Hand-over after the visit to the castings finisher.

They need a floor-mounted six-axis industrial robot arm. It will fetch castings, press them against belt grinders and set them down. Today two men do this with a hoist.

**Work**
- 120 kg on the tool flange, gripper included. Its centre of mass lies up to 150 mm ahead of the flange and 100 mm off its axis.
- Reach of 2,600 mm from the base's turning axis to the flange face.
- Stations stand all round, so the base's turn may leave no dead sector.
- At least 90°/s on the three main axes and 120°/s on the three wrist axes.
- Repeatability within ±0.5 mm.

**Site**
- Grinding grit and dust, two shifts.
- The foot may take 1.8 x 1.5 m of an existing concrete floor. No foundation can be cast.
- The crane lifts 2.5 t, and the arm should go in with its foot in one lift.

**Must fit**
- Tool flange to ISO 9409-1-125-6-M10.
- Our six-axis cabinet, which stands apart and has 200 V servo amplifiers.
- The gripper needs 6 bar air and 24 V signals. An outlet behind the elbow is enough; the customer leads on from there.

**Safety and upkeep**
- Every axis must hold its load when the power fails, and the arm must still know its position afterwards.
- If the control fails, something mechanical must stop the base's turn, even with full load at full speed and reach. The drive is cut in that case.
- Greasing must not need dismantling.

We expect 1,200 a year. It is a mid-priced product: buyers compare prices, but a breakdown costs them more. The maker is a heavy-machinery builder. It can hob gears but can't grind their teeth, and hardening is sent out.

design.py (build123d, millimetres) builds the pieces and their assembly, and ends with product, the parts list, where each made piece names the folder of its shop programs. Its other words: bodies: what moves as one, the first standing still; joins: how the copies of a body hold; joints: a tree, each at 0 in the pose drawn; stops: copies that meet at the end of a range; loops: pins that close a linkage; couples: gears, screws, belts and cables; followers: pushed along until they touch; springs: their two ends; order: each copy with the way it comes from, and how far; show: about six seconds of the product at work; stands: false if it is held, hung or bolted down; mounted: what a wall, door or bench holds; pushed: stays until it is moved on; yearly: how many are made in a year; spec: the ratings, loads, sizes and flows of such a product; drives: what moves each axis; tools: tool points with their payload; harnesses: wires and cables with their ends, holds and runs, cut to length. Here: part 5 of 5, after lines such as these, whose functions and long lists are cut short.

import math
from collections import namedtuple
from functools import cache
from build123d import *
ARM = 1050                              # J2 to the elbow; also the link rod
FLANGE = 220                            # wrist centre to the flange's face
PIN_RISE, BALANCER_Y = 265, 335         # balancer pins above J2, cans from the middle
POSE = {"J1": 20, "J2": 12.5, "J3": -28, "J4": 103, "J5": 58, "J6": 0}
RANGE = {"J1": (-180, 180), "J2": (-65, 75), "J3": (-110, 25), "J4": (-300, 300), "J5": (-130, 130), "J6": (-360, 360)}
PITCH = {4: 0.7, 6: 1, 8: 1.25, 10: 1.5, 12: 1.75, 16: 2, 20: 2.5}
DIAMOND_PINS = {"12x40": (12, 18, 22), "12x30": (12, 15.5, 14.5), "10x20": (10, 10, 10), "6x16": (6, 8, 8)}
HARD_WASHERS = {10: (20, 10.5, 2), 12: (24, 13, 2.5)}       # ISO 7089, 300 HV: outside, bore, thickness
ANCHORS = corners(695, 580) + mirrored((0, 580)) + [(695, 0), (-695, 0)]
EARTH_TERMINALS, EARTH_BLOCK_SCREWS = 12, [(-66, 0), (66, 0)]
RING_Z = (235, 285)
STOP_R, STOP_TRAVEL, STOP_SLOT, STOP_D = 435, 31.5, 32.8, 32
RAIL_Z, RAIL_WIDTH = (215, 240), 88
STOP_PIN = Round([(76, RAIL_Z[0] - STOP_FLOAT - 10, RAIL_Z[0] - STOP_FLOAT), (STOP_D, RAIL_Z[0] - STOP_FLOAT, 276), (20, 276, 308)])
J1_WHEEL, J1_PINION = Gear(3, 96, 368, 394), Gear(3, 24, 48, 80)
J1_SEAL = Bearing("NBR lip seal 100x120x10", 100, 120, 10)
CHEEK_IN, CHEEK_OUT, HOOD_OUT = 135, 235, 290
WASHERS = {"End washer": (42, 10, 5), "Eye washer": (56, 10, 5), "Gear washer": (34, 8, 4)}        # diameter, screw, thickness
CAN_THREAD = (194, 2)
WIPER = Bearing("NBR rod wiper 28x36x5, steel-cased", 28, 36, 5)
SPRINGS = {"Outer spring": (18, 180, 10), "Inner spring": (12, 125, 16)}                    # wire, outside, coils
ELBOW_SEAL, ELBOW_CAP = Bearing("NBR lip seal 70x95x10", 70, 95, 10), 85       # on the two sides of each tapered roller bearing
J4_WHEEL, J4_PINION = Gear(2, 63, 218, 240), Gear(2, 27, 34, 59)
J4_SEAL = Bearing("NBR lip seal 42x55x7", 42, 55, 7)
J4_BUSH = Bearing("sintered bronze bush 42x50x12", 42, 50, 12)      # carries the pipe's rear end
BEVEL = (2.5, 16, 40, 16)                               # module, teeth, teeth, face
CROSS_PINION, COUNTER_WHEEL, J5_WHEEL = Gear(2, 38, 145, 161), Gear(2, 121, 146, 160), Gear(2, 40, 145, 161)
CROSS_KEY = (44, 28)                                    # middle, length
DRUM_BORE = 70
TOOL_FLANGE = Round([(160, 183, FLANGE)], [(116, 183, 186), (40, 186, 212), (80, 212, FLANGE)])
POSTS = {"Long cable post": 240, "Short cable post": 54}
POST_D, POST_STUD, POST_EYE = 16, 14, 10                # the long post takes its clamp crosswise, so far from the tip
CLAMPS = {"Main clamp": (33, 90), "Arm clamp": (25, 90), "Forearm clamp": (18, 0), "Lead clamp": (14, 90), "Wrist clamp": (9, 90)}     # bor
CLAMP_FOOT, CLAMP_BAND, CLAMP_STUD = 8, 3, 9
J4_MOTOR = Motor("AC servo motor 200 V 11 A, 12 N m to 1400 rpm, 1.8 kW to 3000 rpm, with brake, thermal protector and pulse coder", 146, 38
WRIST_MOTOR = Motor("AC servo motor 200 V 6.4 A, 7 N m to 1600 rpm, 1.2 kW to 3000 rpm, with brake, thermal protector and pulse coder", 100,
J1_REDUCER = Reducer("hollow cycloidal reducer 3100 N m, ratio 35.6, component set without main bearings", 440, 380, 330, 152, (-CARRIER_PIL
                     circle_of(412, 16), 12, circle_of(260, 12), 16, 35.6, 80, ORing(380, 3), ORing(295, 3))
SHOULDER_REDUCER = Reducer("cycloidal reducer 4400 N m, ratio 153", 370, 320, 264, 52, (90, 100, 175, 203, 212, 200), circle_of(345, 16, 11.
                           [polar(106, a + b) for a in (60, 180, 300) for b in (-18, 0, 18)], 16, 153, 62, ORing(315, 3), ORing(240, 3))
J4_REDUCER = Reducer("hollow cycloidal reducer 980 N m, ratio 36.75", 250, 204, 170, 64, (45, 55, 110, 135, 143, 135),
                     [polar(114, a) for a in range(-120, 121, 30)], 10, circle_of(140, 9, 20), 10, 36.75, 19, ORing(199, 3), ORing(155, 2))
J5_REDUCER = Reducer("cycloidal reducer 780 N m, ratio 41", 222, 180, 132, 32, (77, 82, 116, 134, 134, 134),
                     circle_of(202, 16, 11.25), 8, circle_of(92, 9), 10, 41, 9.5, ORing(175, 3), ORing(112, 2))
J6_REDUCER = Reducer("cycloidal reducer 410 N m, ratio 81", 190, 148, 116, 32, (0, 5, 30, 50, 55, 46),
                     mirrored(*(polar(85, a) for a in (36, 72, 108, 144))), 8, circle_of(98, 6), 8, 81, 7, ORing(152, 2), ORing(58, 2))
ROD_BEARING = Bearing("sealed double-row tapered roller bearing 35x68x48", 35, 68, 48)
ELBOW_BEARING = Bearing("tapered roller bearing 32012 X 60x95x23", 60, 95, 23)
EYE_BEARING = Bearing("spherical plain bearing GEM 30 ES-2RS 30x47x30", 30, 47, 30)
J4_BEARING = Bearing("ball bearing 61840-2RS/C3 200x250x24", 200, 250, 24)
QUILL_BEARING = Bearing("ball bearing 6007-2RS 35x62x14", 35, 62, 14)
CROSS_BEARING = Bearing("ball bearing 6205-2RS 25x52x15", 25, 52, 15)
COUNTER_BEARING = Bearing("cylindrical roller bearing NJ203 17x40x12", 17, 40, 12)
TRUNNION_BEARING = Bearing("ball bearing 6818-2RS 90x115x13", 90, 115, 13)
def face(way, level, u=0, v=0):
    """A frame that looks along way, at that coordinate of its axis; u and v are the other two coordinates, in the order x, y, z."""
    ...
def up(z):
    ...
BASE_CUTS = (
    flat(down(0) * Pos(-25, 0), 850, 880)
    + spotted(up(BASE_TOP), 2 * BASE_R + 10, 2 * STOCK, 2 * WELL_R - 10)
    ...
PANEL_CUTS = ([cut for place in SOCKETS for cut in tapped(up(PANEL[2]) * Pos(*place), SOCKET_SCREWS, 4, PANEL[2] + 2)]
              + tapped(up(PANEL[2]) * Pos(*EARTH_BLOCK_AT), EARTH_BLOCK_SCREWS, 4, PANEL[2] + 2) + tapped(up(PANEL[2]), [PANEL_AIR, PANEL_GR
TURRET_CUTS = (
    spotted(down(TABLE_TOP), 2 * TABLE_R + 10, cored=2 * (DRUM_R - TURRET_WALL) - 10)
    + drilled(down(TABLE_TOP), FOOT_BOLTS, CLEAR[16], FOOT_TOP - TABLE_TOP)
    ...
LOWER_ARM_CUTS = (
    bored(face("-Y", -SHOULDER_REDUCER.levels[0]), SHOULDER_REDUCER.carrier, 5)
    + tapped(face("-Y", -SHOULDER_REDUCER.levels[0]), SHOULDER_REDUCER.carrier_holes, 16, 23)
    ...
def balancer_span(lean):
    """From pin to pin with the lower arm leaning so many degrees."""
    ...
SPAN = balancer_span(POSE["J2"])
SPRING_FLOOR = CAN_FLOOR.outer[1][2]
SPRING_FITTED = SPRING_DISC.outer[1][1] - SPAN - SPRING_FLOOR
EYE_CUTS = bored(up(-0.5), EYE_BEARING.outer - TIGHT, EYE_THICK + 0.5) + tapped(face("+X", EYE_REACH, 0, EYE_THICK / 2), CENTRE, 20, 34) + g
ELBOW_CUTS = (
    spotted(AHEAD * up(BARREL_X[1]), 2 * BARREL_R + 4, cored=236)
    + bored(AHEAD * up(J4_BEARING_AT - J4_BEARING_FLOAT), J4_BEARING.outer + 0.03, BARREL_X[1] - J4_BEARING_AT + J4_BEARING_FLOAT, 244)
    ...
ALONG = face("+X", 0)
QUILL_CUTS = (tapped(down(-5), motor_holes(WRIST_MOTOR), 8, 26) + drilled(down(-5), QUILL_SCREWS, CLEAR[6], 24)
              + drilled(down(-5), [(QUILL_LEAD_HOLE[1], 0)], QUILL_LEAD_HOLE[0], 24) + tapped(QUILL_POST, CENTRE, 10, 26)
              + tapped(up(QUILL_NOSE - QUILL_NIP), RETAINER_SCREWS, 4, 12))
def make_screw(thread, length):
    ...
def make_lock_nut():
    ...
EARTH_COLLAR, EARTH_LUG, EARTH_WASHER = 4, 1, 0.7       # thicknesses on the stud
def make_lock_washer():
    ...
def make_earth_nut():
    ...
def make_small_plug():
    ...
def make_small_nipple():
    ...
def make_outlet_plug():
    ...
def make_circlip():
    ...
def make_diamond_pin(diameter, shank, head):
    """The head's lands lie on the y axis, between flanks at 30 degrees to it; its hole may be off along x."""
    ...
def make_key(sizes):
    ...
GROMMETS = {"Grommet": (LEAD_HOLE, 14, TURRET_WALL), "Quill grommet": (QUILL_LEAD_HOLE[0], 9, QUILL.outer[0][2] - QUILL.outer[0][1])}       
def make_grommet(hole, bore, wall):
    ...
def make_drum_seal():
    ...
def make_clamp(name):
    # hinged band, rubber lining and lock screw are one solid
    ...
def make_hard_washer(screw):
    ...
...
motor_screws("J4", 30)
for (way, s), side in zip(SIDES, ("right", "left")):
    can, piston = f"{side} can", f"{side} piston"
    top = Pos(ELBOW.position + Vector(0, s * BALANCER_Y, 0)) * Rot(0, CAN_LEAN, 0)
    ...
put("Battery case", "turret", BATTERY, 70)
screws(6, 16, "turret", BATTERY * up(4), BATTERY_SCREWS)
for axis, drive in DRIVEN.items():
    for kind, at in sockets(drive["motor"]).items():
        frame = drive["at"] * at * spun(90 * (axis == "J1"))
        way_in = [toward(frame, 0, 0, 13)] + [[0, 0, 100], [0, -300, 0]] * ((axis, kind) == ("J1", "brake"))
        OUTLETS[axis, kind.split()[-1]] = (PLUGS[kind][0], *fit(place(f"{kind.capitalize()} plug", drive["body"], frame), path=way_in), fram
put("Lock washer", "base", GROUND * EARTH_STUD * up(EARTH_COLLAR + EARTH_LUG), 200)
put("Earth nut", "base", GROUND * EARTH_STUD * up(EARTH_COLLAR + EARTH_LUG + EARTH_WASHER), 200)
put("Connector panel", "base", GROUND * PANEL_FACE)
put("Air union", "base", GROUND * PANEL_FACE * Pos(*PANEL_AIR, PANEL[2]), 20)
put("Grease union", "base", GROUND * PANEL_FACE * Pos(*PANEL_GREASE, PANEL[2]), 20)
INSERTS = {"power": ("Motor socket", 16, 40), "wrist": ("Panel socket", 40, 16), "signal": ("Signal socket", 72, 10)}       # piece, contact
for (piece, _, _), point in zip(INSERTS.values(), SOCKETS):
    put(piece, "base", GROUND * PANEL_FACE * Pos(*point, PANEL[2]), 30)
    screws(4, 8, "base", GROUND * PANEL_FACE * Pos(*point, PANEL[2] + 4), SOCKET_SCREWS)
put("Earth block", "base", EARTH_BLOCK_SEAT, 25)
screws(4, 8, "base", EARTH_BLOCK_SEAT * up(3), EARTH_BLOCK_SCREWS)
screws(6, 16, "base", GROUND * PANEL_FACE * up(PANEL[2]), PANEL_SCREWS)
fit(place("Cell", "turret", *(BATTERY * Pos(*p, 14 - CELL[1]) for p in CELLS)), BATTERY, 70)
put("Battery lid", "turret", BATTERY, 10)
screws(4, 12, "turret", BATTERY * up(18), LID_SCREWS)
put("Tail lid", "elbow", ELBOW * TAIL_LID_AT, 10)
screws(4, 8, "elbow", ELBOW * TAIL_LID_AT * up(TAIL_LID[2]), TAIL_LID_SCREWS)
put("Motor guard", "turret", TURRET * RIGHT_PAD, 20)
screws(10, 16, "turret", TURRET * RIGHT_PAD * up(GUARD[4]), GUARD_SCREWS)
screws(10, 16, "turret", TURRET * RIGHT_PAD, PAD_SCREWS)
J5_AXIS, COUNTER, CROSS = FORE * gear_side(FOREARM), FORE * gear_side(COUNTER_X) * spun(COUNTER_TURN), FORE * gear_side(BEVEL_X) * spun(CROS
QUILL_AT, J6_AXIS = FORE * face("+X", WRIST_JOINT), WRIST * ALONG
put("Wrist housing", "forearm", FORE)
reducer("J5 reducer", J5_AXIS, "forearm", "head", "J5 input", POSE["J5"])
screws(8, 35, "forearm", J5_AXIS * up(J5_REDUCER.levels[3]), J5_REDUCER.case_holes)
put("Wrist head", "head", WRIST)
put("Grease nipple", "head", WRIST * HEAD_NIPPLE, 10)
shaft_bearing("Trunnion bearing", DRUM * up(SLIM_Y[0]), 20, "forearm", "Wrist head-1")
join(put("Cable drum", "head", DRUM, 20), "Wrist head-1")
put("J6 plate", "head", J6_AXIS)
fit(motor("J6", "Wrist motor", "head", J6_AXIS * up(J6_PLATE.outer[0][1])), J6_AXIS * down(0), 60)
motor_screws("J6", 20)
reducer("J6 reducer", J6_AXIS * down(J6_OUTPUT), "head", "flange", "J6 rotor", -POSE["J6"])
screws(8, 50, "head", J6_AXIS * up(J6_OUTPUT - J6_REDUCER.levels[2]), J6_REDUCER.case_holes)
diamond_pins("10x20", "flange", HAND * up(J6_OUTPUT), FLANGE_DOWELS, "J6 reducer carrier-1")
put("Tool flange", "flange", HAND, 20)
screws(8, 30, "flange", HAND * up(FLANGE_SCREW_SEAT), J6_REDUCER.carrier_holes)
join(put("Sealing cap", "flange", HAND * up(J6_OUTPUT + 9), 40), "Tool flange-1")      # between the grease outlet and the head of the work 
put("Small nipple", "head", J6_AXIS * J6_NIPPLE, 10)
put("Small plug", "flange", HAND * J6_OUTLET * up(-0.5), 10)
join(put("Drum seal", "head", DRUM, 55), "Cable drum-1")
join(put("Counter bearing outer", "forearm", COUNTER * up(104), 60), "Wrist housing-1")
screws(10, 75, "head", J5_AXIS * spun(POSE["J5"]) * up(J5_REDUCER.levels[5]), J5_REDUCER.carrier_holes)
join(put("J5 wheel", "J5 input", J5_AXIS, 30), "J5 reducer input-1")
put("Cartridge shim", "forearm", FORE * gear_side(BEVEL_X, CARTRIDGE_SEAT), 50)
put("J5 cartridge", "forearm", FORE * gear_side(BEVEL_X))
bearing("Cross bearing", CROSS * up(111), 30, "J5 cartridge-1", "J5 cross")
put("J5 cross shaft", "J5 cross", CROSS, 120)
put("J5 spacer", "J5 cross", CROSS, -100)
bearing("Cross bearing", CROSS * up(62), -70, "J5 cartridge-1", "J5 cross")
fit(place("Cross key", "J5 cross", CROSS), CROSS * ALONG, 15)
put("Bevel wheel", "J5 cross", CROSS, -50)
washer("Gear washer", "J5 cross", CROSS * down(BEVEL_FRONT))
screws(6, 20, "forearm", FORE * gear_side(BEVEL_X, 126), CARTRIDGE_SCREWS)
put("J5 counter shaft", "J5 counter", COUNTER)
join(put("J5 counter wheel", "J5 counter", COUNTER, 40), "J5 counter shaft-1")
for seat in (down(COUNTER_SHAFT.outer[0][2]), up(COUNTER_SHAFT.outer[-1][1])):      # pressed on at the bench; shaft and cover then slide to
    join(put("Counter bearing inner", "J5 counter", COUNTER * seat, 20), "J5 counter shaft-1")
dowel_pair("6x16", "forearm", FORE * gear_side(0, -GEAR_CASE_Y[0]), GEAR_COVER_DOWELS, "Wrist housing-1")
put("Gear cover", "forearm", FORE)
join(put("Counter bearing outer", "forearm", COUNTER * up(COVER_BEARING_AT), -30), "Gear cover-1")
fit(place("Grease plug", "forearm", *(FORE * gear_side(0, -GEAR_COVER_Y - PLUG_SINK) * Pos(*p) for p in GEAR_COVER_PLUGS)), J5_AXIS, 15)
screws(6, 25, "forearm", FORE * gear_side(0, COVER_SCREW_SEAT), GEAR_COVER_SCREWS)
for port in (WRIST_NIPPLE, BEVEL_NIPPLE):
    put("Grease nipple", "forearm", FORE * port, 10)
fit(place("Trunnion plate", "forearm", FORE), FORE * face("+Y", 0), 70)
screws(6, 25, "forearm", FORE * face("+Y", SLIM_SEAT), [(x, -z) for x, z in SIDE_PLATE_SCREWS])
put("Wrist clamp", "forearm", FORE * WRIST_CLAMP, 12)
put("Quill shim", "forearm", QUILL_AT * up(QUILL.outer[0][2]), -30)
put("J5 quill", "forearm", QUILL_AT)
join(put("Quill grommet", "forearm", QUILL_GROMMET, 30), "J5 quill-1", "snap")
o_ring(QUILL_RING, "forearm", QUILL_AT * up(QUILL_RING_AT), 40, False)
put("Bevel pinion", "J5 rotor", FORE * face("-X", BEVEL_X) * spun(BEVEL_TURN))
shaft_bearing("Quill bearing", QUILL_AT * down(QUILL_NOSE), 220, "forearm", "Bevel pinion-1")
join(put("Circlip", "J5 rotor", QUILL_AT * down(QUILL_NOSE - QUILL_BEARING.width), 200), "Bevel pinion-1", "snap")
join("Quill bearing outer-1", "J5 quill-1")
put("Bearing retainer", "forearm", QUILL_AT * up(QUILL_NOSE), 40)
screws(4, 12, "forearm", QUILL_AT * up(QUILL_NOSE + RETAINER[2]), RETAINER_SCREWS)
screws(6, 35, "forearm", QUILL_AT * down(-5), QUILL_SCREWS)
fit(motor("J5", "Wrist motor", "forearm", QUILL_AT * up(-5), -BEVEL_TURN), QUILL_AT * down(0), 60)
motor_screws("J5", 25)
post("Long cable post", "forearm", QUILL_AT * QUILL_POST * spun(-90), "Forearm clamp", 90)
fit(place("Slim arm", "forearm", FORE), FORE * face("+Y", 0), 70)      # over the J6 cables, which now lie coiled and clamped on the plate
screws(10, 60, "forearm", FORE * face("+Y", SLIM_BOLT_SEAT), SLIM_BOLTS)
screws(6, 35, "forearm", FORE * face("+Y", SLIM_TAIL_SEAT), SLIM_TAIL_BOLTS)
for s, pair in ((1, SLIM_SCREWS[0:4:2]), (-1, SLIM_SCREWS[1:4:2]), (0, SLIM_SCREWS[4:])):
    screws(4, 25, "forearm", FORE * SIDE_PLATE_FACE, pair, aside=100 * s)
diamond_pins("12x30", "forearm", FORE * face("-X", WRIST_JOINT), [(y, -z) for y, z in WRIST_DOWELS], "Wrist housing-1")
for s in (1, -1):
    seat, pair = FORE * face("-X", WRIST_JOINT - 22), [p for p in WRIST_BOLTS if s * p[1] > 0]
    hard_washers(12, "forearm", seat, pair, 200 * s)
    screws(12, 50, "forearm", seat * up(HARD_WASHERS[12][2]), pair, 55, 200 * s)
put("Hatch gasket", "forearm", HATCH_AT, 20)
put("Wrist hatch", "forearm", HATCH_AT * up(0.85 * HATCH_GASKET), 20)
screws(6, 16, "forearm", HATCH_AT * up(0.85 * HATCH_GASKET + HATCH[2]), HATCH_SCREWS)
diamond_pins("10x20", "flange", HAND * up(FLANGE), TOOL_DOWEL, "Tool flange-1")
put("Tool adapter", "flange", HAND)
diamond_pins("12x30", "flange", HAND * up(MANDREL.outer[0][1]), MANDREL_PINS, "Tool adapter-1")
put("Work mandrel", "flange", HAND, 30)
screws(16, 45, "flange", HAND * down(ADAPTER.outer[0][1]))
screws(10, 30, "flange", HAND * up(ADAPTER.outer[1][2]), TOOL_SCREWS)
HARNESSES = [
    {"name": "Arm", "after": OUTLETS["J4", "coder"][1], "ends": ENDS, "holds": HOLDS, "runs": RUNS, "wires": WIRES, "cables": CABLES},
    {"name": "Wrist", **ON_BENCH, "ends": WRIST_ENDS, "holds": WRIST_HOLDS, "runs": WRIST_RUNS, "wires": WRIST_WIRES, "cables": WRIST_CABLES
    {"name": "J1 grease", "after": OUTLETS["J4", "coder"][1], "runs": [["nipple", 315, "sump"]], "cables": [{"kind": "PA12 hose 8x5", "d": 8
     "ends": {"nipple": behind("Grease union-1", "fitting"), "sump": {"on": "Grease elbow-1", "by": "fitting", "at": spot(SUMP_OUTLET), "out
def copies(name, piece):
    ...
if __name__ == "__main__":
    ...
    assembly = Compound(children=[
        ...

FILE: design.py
        *copies("J4 reducer case", make_reducer_case(J4_REDUCER)),  # J4 reducer case
        *copies("J4 reducer carrier", make_reducer_carrier(J4_REDUCER)),  # J4 reducer carrier
        *copies("J4 reducer disc", make_cycloid_disc(J4_REDUCER)),  # J4 reducer disc
        *copies("J4 reducer input", make_j4_input()),  # J4 reducer input
        *copies("O-ring 199x3", make_o_ring(199, 3)),  # O-ring 199x3
        *copies("O-ring 155x2", make_o_ring(155, 2)),  # O-ring 155x2
        *copies("J4 seal", make_lip_seal(J4_SEAL)),  # J4 seal
        *copies("J4 motor frame", make_motor_frame(J4_MOTOR)),  # J4 motor frame
        *copies("J4 motor stator", make_motor_stator(J4_MOTOR)),  # J4 motor stator
        *copies("J4 motor brake", make_motor_brake(J4_MOTOR)),  # J4 motor brake
        *copies("J4 motor coder", make_pulse_coder(J4_MOTOR)),  # J4 motor coder
        *copies("J4 motor cap", make_coder_cap(J4_MOTOR)),  # J4 motor cap
        *copies("J4 motor rotor", make_motor_rotor(J4_MOTOR)),  # J4 motor rotor
        *copies("J4 motor bearing", make_motor_bearing(J4_MOTOR)),  # J4 motor bearing
        *copies("O-ring 114x3", make_o_ring(114, 3)),  # O-ring 114x3
        *copies("Lock nut", make_lock_nut()),  # Lock nut
        *copies("Eye bearing outer", make_outer_ring(EYE_BEARING)),  # Eye bearing outer
        *copies("Eye bearing inner", make_inner_ring(EYE_BEARING)),  # Eye bearing inner
        *copies("Battery case", make_battery_case()),  # Battery case
        *copies("Power plug", make_elbow_plug("power")),  # Power plug
        *copies("Coder plug", make_elbow_plug("coder")),  # Coder plug
        *copies("Brake plug", make_elbow_plug("brake")),  # Brake plug
        *copies("Lock washer", make_lock_washer()),  # Lock washer
        *copies("Earth nut", make_earth_nut()),  # Earth nut
        *copies("Panel socket", make_panel_socket()),  # Panel socket
        *copies("Cell", make_cell()),  # Cell
        *copies("Battery lid", make_battery_lid()),  # Battery lid
        *copies("Wrist motor frame", make_motor_frame(WRIST_MOTOR)),  # Wrist motor frame
        *copies("Wrist motor stator", make_motor_stator(WRIST_MOTOR)),  # Wrist motor stator
        *copies("Wrist motor brake", make_motor_brake(WRIST_MOTOR)),  # Wrist motor brake
        *copies("Wrist motor coder", make_pulse_coder(WRIST_MOTOR)),  # Wrist motor coder
        *copies("Wrist motor cap", make_coder_cap(WRIST_MOTOR)),  # Wrist motor cap
        *copies("Wrist motor rotor", make_motor_rotor(WRIST_MOTOR)),  # Wrist motor rotor
        *copies("Wrist motor bearing", make_motor_bearing(WRIST_MOTOR)),  # Wrist motor bearing
        *copies("J6 reducer case", make_reducer_case(J6_REDUCER)),  # J6 reducer case
        *copies("J6 reducer carrier", make_reducer_carrier(J6_REDUCER)),  # J6 reducer carrier
        *copies("J6 reducer disc", make_cycloid_disc(J6_REDUCER)),  # J6 reducer disc
        *copies("J6 reducer input", make_j6_input()),  # J6 reducer input
        *copies("O-ring 152x2", make_o_ring(152, 2)),  # O-ring 152x2
        *copies("O-ring 58x2", make_o_ring(58, 2)),  # O-ring 58x2
        *copies("Sealing cap", make_sealing_cap(TOOL_FLANGE.inner[1][0])),  # Sealing cap
        *copies("Counter bearing outer", make_counter_outer_ring()),  # Counter bearing outer
        *copies("Counter bearing inner", make_counter_inner_ring()),  # Counter bearing inner
        *copies("Cross bearing outer", make_outer_ring(CROSS_BEARING)),  # Cross bearing outer
        *copies("Cross bearing inner", make_inner_ring(CROSS_BEARING)),  # Cross bearing inner
        *copies("Cross key", make_key(CROSS_KEY)),  # Cross key
        *copies("Bevel wheel", make_bevel_wheel()),  # Bevel wheel
        *copies("Trunnion bearing outer", make_outer_ring(TRUNNION_BEARING)),  # Trunnion bearing outer
        *copies("Trunnion bearing inner", make_inner_ring(TRUNNION_BEARING)),  # Trunnion bearing inner
        *copies("O-ring 79x3", make_o_ring(79, 3)),  # O-ring 79x3
        *copies("Quill bearing outer", make_outer_ring(QUILL_BEARING)),  # Quill bearing outer
        *copies("Quill bearing inner", make_inner_ring(QUILL_BEARING)),  # Quill bearing inner
        *copies("Bevel pinion", make_bevel_pinion()),  # Bevel pinion
        *copies("Diamond pin 12x40", make_diamond_pin(*DIAMOND_PINS["12x40"])),  # Diamond pin 12x40
        *copies("Diamond pin 12x30", make_diamond_pin(*DIAMOND_PINS["12x30"])),  # Diamond pin 12x30
        *copies("Diamond pin 10x20", make_diamond_pin(*DIAMOND_PINS["10x20"])),  # Diamond pin 10x20
        *copies("Diamond pin 6x16", make_diamond_pin(*DIAMOND_PINS["6x16"])),  # Diamond pin 6x16
        *copies("J5 reducer case", make_reducer_case(J5_REDUCER)),  # J5 reducer case
        *copies("J5 reducer carrier", make_reducer_carrier(J5_REDUCER)),  # J5 reducer carrier
        *copies("J5 reducer disc", make_cycloid_disc(J5_REDUCER)),  # J5 reducer disc
        *copies("J5 reducer input", make_j5_input()),  # J5 reducer input
        *copies("O-ring 175x3", make_o_ring(175, 3)),  # O-ring 175x3
        *copies("O-ring 112x2", make_o_ring(112, 2)),  # O-ring 112x2
        *copies("Quill grommet", make_grommet(*GROMMETS["Quill grommet"])),  # Quill grommet
        *copies("Main clamp", make_clamp("Main clamp")),  # Main clamp
        *copies("Lead clamp", make_clamp("Lead clamp")),  # Lead clamp
        *copies("Arm clamp", make_clamp("Arm clamp")),  # Arm clamp
        *copies("Forearm clamp", make_clamp("Forearm clamp")),  # Forearm clamp
        *copies("Wrist clamp", make_clamp("Wrist clamp")),  # Wrist clamp
        *copies("Main power plug", make_elbow_plug("main power")),  # Main power plug
        *copies("Motor socket", make_panel_socket()),  # Motor socket
        *copies("Signal socket", make_panel_socket()),  # Signal socket
        *copies("Hand socket", make_hand_socket()),  # Hand socket
        *copies("Air union", make_air_union()),  # Air union
        *copies("Grease union", make_grease_union()),  # Grease union
        *copies("Grease elbow", make_grease_elbow()),  # Grease elbow
        *copies("Access plug", make_access_plug()),  # Access plug
        *copies("Outlet plug", make_outlet_plug()),  # Outlet plug
        *copies("Small plug", make_small_plug()),  # Small plug
        *copies("Small nipple", make_small_nipple()),  # Small nipple
        *copies("Circlip", make_circlip()),  # Circlip
        *copies("Drum seal", make_drum_seal()),  # Drum seal
        *copies("Wiper", make_wiper()),  # Wiper
        *copies("Guide ring", make_guide_ring()),  # Guide ring
        *copies("J4 bush", make_j4_bush()),  # J4 bush
        *copies("Elbow seal", make_lip_seal(ELBOW_SEAL)),  # Elbow seal
        *copies("Elbow cap", make_sealing_cap(ELBOW_CAP)),  # Elbow cap
        *copies("Washer M10", make_hard_washer(10)),  # Washer M10
        *copies("Washer M12", make_hard_washer(12)),  # Washer M12
        *copies("Screw M4x8", make_screw(4, 8)),  # Screw M4x8
        *copies("Screw M4x12", make_screw(4, 12)),  # Screw M4x12
        *copies("Screw M4x25", make_screw(4, 25)),  # Screw M4x25
        *copies("Screw M6x16", make_screw(6, 16)),  # Screw M6x16
        *copies("Screw M6x20", make_screw(6, 20)),  # Screw M6x20
        *copies("Screw M6x25", make_screw(6, 25)),  # Screw M6x25
        *copies("Screw M6x35", make_screw(6, 35)),  # Screw M6x35
        *copies("Screw M8x20", make_screw(8, 20)),  # Screw M8x20
        *copies("Screw M8x25", make_screw(8, 25)),  # Screw M8x25
        *copies("Screw M8x30", make_screw(8, 30)),  # Screw M8x30
        *copies("Screw M8x35", make_screw(8, 35)),  # Screw M8x35
        *copies("Screw M8x50", make_screw(8, 50)),  # Screw M8x50
        *copies("Screw M10x16", make_screw(10, 16)),  # Screw M10x16
        *copies("Screw M10x25", make_screw(10, 25)),  # Screw M10x25
        *copies("Screw M10x30", make_screw(10, 30)),  # Screw M10x30
        *copies("Screw M10x35", make_screw(10, 35)),  # Screw M10x35
        *copies("Screw M10x60", make_screw(10, 60)),  # Screw M10x60
        *copies("Screw M10x75", make_screw(10, 75)),  # Screw M10x75
        *copies("Screw M10x110", make_screw(10, 110)),  # Screw M10x110
        *copies("Screw M10x180", make_screw(10, 180)),  # Screw M10x180
        *copies("Screw M12x35", make_screw(12, 35)),  # Screw M12x35
        *copies("Screw M12x40", make_screw(12, 40)),  # Screw M12x40
        *copies("Screw M12x45", make_screw(12, 45)),  # Screw M12x45
        *copies("Screw M12x50", make_screw(12, 50)),  # Screw M12x50
        *copies("Screw M12x55", make_screw(12, 55)),  # Screw M12x55
        *copies("Screw M12x75", make_screw(12, 75)),  # Screw M12x75
        *copies("Screw M16x45", make_screw(16, 45)),  # Screw M16x45
        *copies("Screw M16x50", make_screw(16, 50)),  # Screw M16x50
        *copies("Screw M16x80", make_screw(16, 80)),  # Screw M16x80
        *copies("Screw M16x130", make_screw(16, 130)),  # Screw M16x130
        *copies("Screw M16x240", make_screw(16, 240)),  # Screw M16x240
        *copies("Screw M20x65", make_screw(20, 65)),  # Screw M20x65
        *copies("Screw M20x70", make_screw(20, 70)),  # Screw M20x70
    ])

# ================================================================ product
YELLOW, DARK, BLACK, STEEL = "#f2b91e paint", "#33363b paint", "blackened steel", "steel"
GREY_IRON, DUCTILE, CAST_ALU, BAR_ALU = "cast iron", "ductile iron", "aluminium A356", "aluminium 6061-T6"
MILD, SHAFT_STEEL, ACETAL = "mild steel S235", "alloy steel 42CrMo4", "acetal (POM)"
MADE = {
    (MILD, "#4a4743 paint"): ["Floor plate"],
    (GREY_IRON, DARK): ["Base"],
    (GREY_IRON, YELLOW): ["Right weight", "Left weight"],
    (DUCTILE, YELLOW): ["Turret", "Lower arm", "Crank", "Link rod", "Elbow housing", "Motor plate", "J1 table"],
    (DUCTILE, "#1c1c1f paint"): ["Wrist head"],
    (CAST_ALU, YELLOW): ["J1 gear case", "Tail cover", "J4 cover", "Forearm", "Wrist housing", "Gear cover", "Slim arm"],
    (MILD, YELLOW): ["Stop dog", "Motor guard", "Wrist hatch", "Tail lid", "Balancer tube", "Balancer floor", "Balancer cap", "Balancer eye"],
    (MILD, DARK): ["Connector panel", "Stop rail"],
    (MILD, BLACK): ["Spring disc", "J1 pipe", "J4 pipe", *WASHERS, "Elbow shim", "Cartridge shim", "Quill shim", "Rod sleeve", "J5 spacer", "Crush tube", "Bearing retainer"],
    (SHAFT_STEEL, "zinc steel"): list(POSTS),
    (SHAFT_STEEL, BLACK): ["Elbow pin", "Balancer pin", "Tool flange", "J6 plate", "Stop pin", "Stop sleeve", "Stop striker"],
    (SHAFT_STEEL, YELLOW): ["Rod pin"],
    (SHAFT_STEEL, STEEL): ["J1 wheel", "J1 pinion", "J4 wheel", "J4 pinion", "J5 wheel", "J5 cross shaft", "J5 counter wheel", "J5 counter shaft"],
    (SHAFT_STEEL, "chrome"): ["Balancer rod"],
    (BAR_ALU, "aluminium"): ["J5 quill", "J5 cartridge", "Cable drum", "Tool adapter", "Work mandrel"],
    (BAR_ALU, YELLOW): ["Trunnion plate"],
    ("phosphor bronze", "bronze"): ["Balancer bush"],
    (ACETAL, "black plastic"): ["J1 liner", "J4 liner"],
    ("rubber NBR", "black rubber"): ["Hatch gasket"],
    ("spring steel", "black paint"): list(SPRINGS),
}
BEARINGS = {"Rod bearing": ROD_BEARING, "Elbow bearing": ELBOW_BEARING, "Eye bearing": EYE_BEARING, "J4 bearing": J4_BEARING,
            "Quill bearing": QUILL_BEARING, "Cross bearing": CROSS_BEARING, "Counter bearing": COUNTER_BEARING, "Trunnion bearing": TRUNNION_BEARING}


def thread(male, diameter, pitch, frame, length):
    return {"male": male, "d": diameter, "pitch": pitch, "from": spot(frame), "to": spot(frame, 0, 0, length)}


def threads(cuts):
    return [thread(False, cut.size, PITCH[cut.size], cut.at, -cut.depth) for cut in cuts if cut.kind == "tap"]


def bought(name, finish=STEEL, kg=None, **more):
    return {"bought": name, "finish": finish, **({"grams": round(1000 * kg)} if kg else {}), **{word: value for word, value in more.items() if value}}


PIECES = {name: {"folder": name.lower().replace(" ", "_"), "material": material, "finish": look} for (material, look), names in MADE.items() for name in names}
for name, planned in {      # where made pieces screw together, or take bought threaded parts
        "Balancer tube": [thread(False, *CAN_THREAD, up(-92), -26)], "Balancer cap": [thread(True, *CAN_THREAD, up(-114), 19)],
        "Balancer rod": [thread(True, 20, PITCH[20], up(40), 26), thread(True, 20, PITCH[20], up(647), -30)], "Balancer eye": threads(EYE_CUTS),
        "Base": threads(BASE_CUTS), "Turret": threads(TURRET_CUTS), "Lower arm": threads(LOWER_ARM_CUTS), "Elbow housing": threads(ELBOW_CUTS),
        "Stop pin": [thread(True, 20, PITCH[20], up(STOP_PIN.outer[-1][2]), -27)],
        "J5 quill": threads(QUILL_CUTS), **{post: [thread(True, 10, PITCH[10], up(-POST_STUD), POST_STUD - 2.5)] for post in POSTS}}.items():
    PIECES[name]["threads"] = planned
PIECES |= {name: {"bought": f"ISO4762 M{size}x{length}", "finish": BLACK} for name, (size, length) in SCREWS.items()}
PIECES |= {name: bought(f"ORING {ring.inside}x{ring.cord}", "black rubber", material="rubber NBR") for name, ring in O_RINGS.items()}
PIECES |= {f"{name} {ring}": bought(sizes.name) for name, sizes in BEARINGS.items() for ring in ("outer", "inner")}
for name, sizes in MOTORS.items():
    stubs = {kind: thread(True, PLUGS[kind][0], 1, at, 12) for kind, at in sockets(sizes).items()}
    PIECES |= {
        f"{name} frame": bought(sizes.name, "#141416 paint", 0.24 * sizes.kg, threads=[stubs[kind] for kind in stubs if kind != "coder"]),
        f"{name} stator": bought(sizes.name, "copper", 0.38 * sizes.kg),
        f"{name} rotor": bought(sizes.name, STEEL, 0.23 * sizes.kg, threads=threads(shaft_thread(sizes))),
        f"{name} brake": bought(sizes.name, "zinc steel", 0.11 * sizes.kg),
        f"{name} bearing": bought(sizes.name, STEEL, 0.01 * sizes.kg),
        f"{name} coder": bought(sizes.name, "green plastic", 0.008 * sizes.kg),
        f"{name} cap": bought(sizes.name, "#c8202f plastic" if stubs else "#1c1c1f plastic", 0.012 * sizes.kg, threads=[stubs[kind] for kind in stubs if kind == "coder"])}
for name, sizes in REDUCERS.items():
    PIECES |= {
        f"{name} case": bought(sizes.name, {J1_REDUCER.name: STEEL, J6_REDUCER.name: BLACK}.get(sizes.name, YELLOW), 0.36 * sizes.kg),
        f"{name} carrier": bought(sizes.name, BLACK, 0.42 * sizes.kg, threads=threads(carrier_threads(sizes))),
        f"{name} disc": bought(sizes.name, STEEL, 0.095 * sizes.kg),
        f"{name} input": bought(sizes.name, STEEL, (0.1 if "hollow" in sizes.name else 0.018) * sizes.kg, threads=threads(J1_INPUT_THREADS) * (sizes == J1_REDUCER))}
PIECES |= {f"{kind.capitalize()} plug": bought(f"M{size} angled {kind} plug, keyed", "#4b4f52 paint", 0.005 * size, threads=[thread(False, size, 1, up(0), 13)])
           for kind, (size, _, _) in PLUGS.items()}
PIECES |= {
    "J1 ring inner": bought("sealed crossed-roller bearing 526x710x50", STEEL, 27),
    "J1 ring outer": bought("sealed crossed-roller bearing 526x710x50", BLACK, 30, threads=threads(RING_THREADS)),
    "Bevel pinion": bought("hardened and lapped bevel pinion, module 2.5, 16 teeth, with shank", STEEL, 1.6),
    "Bevel wheel": bought("hardened and lapped bevel wheel, module 2.5, 40 teeth", STEEL, 0.9),
    "Cross key": bought(f"parallel key DIN 6885 A 8x7x{CROSS_KEY[1]}"),
    "J1 seal": bought(J1_SEAL.name, "black rubber", material="rubber NBR"),
    "J4 seal": bought(J4_SEAL.name, "black rubber", material="rubber NBR"),
    "Sealing cap": bought("NBR end cap 40x7, steel-cased", "black rubber", material="rubber NBR"),
    "Anchor": bought("bonded floor anchor M20 with nut and washer", "zinc steel", 0.4),
    "Earth stud": bought("brass earth stud M6 with hexagon collar", "brass", threads=[thread(True, 6, PITCH[6], up(0), -9), thread(True, 6, PITCH[6], up(EARTH_COLLAR), 11)]),
    "Earth block": bought(f"earth terminal block on a bare metal foot, {EARTH_TERMINALS} spring terminals to 10 mm2", "green plastic", 0.1),
    "Lock washer": bought("serrated lock washer DIN 6798 A 6.4", "zinc steel"),
    "Earth nut": {"bought": "ISO4032 M6"},
    "Lock nut": bought("self-locking nut DIN 985 M20", "zinc steel", threads=[thread(False, 20, PITCH[20], up(0), 20)]),
    "Dowel 12x40": {"bought": "ISO2338 12x40"},
    "Dowel 6x16": {"bought": "ISO2338 6x16"},
    **{f"Diamond pin {size}": bought(f"diamond locating pin {size}, hardened and ground, p6 shank") for size in DIAMOND_PINS},
    "Grease plug": {"bought": "ISO4026 M12x10", "finish": BLACK},
    "Grease nipple": bought("grease nipple DIN 71412 A M10x1.5", "zinc steel", threads=[thread(True, 10, PITCH[10], up(0), -6)]),
    "Small plug": {"bought": "ISO4026 M8x8", "finish": BLACK},
    "Small nipple": bought("grease nipple DIN 71412 A M6", "zinc steel", threads=[thread(True, 6, PITCH[6], up(0), -5.5)]),
    "Outlet plug": bought("hexagon screw plug with collar M12", BLACK, threads=[thread(True, 12, PITCH[12], up(0), -12)]),
    "Circlip": bought("circlip DIN 471 35x1.5", BLACK, material="spring steel", flexible=True),
    "Drum seal": bought(f"split cable grommet {DRUM_BORE} for two leads", "black rubber", material="rubber NBR"),
    "Buffer": bought("rubber stop buffer 56x22 with M12 stud", "black rubber", 0.12, threads=[thread(True, 12, PITCH[12], up(0), -18)]),
    **{name: bought(f"split cable grommet {hole}x{bore}", "black rubber", material="rubber CR") for name, (hole, bore, _) in GROMMETS.items()},
    **{name: bought(f"hinged cable clamp {bore} mm, cushioned, with M8 stud", "zinc steel", 0.002 * bore, threads=[thread(True, 8, PITCH[8], up(0), -CLAMP_STUD)])
       for name, (bore, _) in CLAMPS.items()},
    **{piece: bought(f"heavy-duty bulkhead socket, size 16 B, two locking levers, {pins} crimp contacts of {amps} A and a leading earth contact", "grey paint", 0.3) for piece, pins, amps in INSERTS.values()},
    **{piece: bought(name, "zinc steel", 0.03, threads=[thread(True, 12, PITCH[12], up(0), -10)]) for piece, name in {
        "Air union": "push-in bulkhead union for 8 mm hose", "Grease union": "bulkhead union for 8 mm hose, with grease nipple",
        "Grease elbow": "screw-in elbow for 8 mm hose", "Hand socket": "M12 panel socket, 12 pins"}.items()},
    **{f"Washer M{screw}": {"bought": f"ISO7089 M{screw}", "finish": BLACK} for screw in HARD_WASHERS},
    "Access plug": bought("socket screw plug M20", YELLOW, threads=[thread(True, 20, PITCH[20], up(0), -12)]),
    "Elbow seal": bought(ELBOW_SEAL.name, "black rubber", material="rubber NBR"),
    "Elbow cap": bought(f"NBR end cap {ELBOW_CAP}x7, steel-cased", "black rubber", material="rubber NBR"),
    "Wiper": bought(WIPER.name, "black rubber", material="rubber NBR"),
    "Guide ring": bought("PTFE-bronze guide strip 5.6x2.5, ISO 10766", "brown plastic", material="PTFE"),
    "J4 bush": bought(J4_BUSH.name, "bronze"),
    "Battery case": bought("battery case for 4 D cells in series, 6 V, with 1 A fuse", "black plastic", 0.2, threads=threads(BATTERY_THREADS)),
    "Battery lid": bought("battery case lid with contacts", "black plastic", 0.05),
    "Cell": bought("alkaline D cell 1.5 V", "zinc steel", 0.14),
}

PIECES = {name: piece for name, piece in PIECES.items() if name in PLACES}


def hinge(name, on, moves, frame, **more):
    limits = {"range": [limit - POSE[name] for limit in RANGE[name]]} if name in RANGE else {}
    return {"name": name, "type": "hinge", "on": on, "moves": moves, "at": spot(frame), "axis": toward(frame), **limits, **more}


def geared(follows, drive, ratio, first, second, **more):
    return {"follows": follows, "drive": drive, "ratio": ratio, "between": [first, second], **more}


def posed(**angles):
    return {axis: angle - POSE[axis] for axis, angle in angles.items()}


# ratio, the motor's stall and peak torque in N m, top speed in degrees a second; the amplifiers hold J1 and J6 to what their reducers bear
# The rated torque holds to about half the top speed; above that the motor's power sets it.
# The balancers give up to 5,600 N m, and leave J2 some 1,400 N m at most to hold.
DRIVES = {"J1": (J1_REDUCER.ratio * J1_WHEEL.teeth / J1_PINION.teeth, 25, 64, 100),
          "J2": (SHOULDER_REDUCER.ratio, 30, 70, 110),
          "J3": (SHOULDER_REDUCER.ratio, 30, 70, 100),
          "J4": (J4_REDUCER.ratio * J4_WHEEL.teeth / J4_PINION.teeth, 12, 28, 210),
          "J5": (J5_REDUCER.ratio * J5_WHEEL.teeth / CROSS_PINION.teeth * BEVEL[2] / BEVEL[1], 7, 16, 150),
          "J6": (J6_REDUCER.ratio, 5.5, 14, 210)}
EFFICIENCY = 0.85
CANS = {side: Pos(ELBOW.position + Vector(0, s * BALANCER_Y, 0)) * Rot(0, CAN_LEAN, 0) for side, s in (("right", -1), ("left", 1))}

product = {
    "name": "Six-axis handling robot, 120 kg",
    "yearly": 1200,
    "pieces": PIECES,
    "bodies": BODIES,
    "joins": JOINS,
    "joints": [
        hinge("J1", "base", "turret", TURRET * up(sum(RING_Z) / 2)),
        # J2 and J3 each reach both ends only with the other moving along
        hinge("J2", "turret", "lower arm", SHOULDER * face("+Y", -CHEEK_IN), after=posed(J3=-3)),
        hinge("J3", "turret", "crank", SHOULDER * face("-Y", CHEEK_IN), after=posed(J2=46)),
        hinge("elbow pivot", "lower arm", "elbow", ELBOW * face("-Y", 0)),
        hinge("rod pivot", "crank", "link rod", LINK * face("+Y", 0)),
        hinge("J4", "elbow", "forearm", FORE * ALONG),
        hinge("J5", "forearm", "head", J5_AXIS),
        hinge("J6", "head", "flange", J6_AXIS * up(J6_OUTPUT - 20)),
        hinge("J1 input", "turret", "J1 input", TURRET * up(220)),
        hinge("J4 input", "elbow", "J4 input", J4_AXIS * up(95)),
        hinge("J1 stop", "base", "J1 stop", GROUND * up(sum(RAIL_Z) / 2), range=[-STOP_TRAVEL, STOP_TRAVEL]),
        hinge("J5 input", "forearm", "J5 input", J5_AXIS * up(110)),
        hinge("J5 counter", "forearm", "J5 counter", COUNTER * up(135)),
        hinge("J5 cross", "forearm", "J5 cross", CROSS * up(95)),
        *(hinge(f"{axis} rotor", drive["body"], f"{axis} rotor", drive["at"] * up(-100)) for axis, drive in DRIVEN.items()),
        *(hinge(f"{side} can", "lower arm", f"{side} can", top * face("+Y", 0)) for side, top in CANS.items()),
        *({"name": f"{side} piston", "type": "slide", "on": f"{side} can", "moves": f"{side} piston", "at": spot(top, 0, 0, SPRING_FLOOR), "axis": toward(top, 0, 0, -1),
           "range": [balancer_span(0) - SPAN - 1, balancer_span(RANGE["J2"][1]) - SPAN + 1]} for side, top in CANS.items()),
    ],
    "loops": [{"between": ["link rod", "elbow"], "at": spot(LINK, 0, 0, ARM), "axis": [0, 1, 0]},
              *({"between": [f"{side} piston", "turret"], "at": spot(top, 0, 0, -SPAN), "axis": [0, 1, 0]} for side, top in CANS.items())],
    "couples": [
        geared("J1 input", "J1", -J1_REDUCER.ratio, "J1 reducer input-1", "J1 reducer carrier-1", unit=True),
        geared("J1 rotor", "J1 input", J1_WHEEL.teeth / J1_PINION.teeth, "J1 pinion-1", "J1 wheel-1"),
        geared("J2 rotor", "J2", SHOULDER_REDUCER.ratio, "Shoulder reducer input-1", "Shoulder reducer carrier-1", unit=True),
        geared("J3 rotor", "J3", SHOULDER_REDUCER.ratio, "Shoulder reducer input-2", "Shoulder reducer carrier-2", unit=True),
        geared("J4 input", "J4", -J4_REDUCER.ratio, "J4 reducer input-1", "J4 reducer carrier-1", unit=True),
        geared("J4 rotor", "J4 input", J4_WHEEL.teeth / J4_PINION.teeth, "J4 pinion-1", "J4 wheel-1"),
        geared("J5 input", "J5", J5_REDUCER.ratio, "J5 reducer input-1", "J5 reducer carrier-1", unit=True),
        geared("J5 counter", "J5 input", -J5_WHEEL.teeth / COUNTER_WHEEL.teeth, "J5 counter wheel-1", "J5 wheel-1"),
        geared("J5 cross", "J5 counter", -COUNTER_WHEEL.teeth / CROSS_PINION.teeth, "J5 cross shaft-1", "J5 counter wheel-1"),
        geared("J5 rotor", "J5 cross", BEVEL[2] / BEVEL[1], "Bevel pinion-1", "Bevel wheel-1"),
        geared("J6 rotor", "J6", J6_REDUCER.ratio, "J6 reducer input-1", "J6 reducer carrier-1", unit=True),
    ],
    "followers": [{"joint": "J1 stop", "between": ["Stop sleeve-1", "Stop dog-1", "Stop dog-2"], "pushed": True}],
    "stops": [{"joint": "J1 stop", "at": s * STOP_TRAVEL, "between": ["Stop pin-1", f"Stop striker-{k}"]} for k, s in enumerate((1, -1), 1)],
    "springs": [{"copy": f"{spring}-{k + 1}", "from": [f"{side} can", spot(top, 0, 0, SPRING_FLOOR)], "to": [f"{side} piston", spot(top, 0, 0, SPRING_FLOOR + SPRING_FITTED)]}
                for k, (side, top) in enumerate(CANS.items()) for spring in SPRINGS],
    "drives": [{"joint": axis, "by": [DRIVEN[axis]["stator"], DRIVEN[axis]["rotor"]], "rated": round(ratio * rated * EFFICIENCY, -1),
                "peak": round(ratio * peak * EFFICIENCY, -1), "speed": speed, "brake": True} for axis, (ratio, rated, peak, speed) in DRIVES.items()],
    "tools": [{"on": "Tool flange-1", "at": spot(HAND, 0, 0, FLANGE), "payload_kg": 120}],
    "harnesses": HARNESSES,
    "order": ORDER,
    "show": [
        {"move": posed(J1=-35, J2=35, J3=-45, J4=0, J5=-45, J6=0), "seconds": 1.4},
        {"move": posed(J1=-10, J2=-25, J3=5, J4=0, J5=-75, J6=90), "seconds": 1.3},
        {"move": posed(J1=35, J2=20, J3=-25, J4=90, J5=60, J6=180), "seconds": 1.5},
        {"move": posed(J1=25, J2=24, J3=-22, J4=150, J5=45, J6=-90), "seconds": 1.6},
        {"move": posed(**POSE), "seconds": 0.9},
    ],
    "stands": False,
    "mounted": ["Floor plate-1", *(f"Anchor-{k + 1}" for k in range(len(ANCHORS)))],
    "spec": {"volts": 200, "grams": 1_600_000 + 530_000},
}
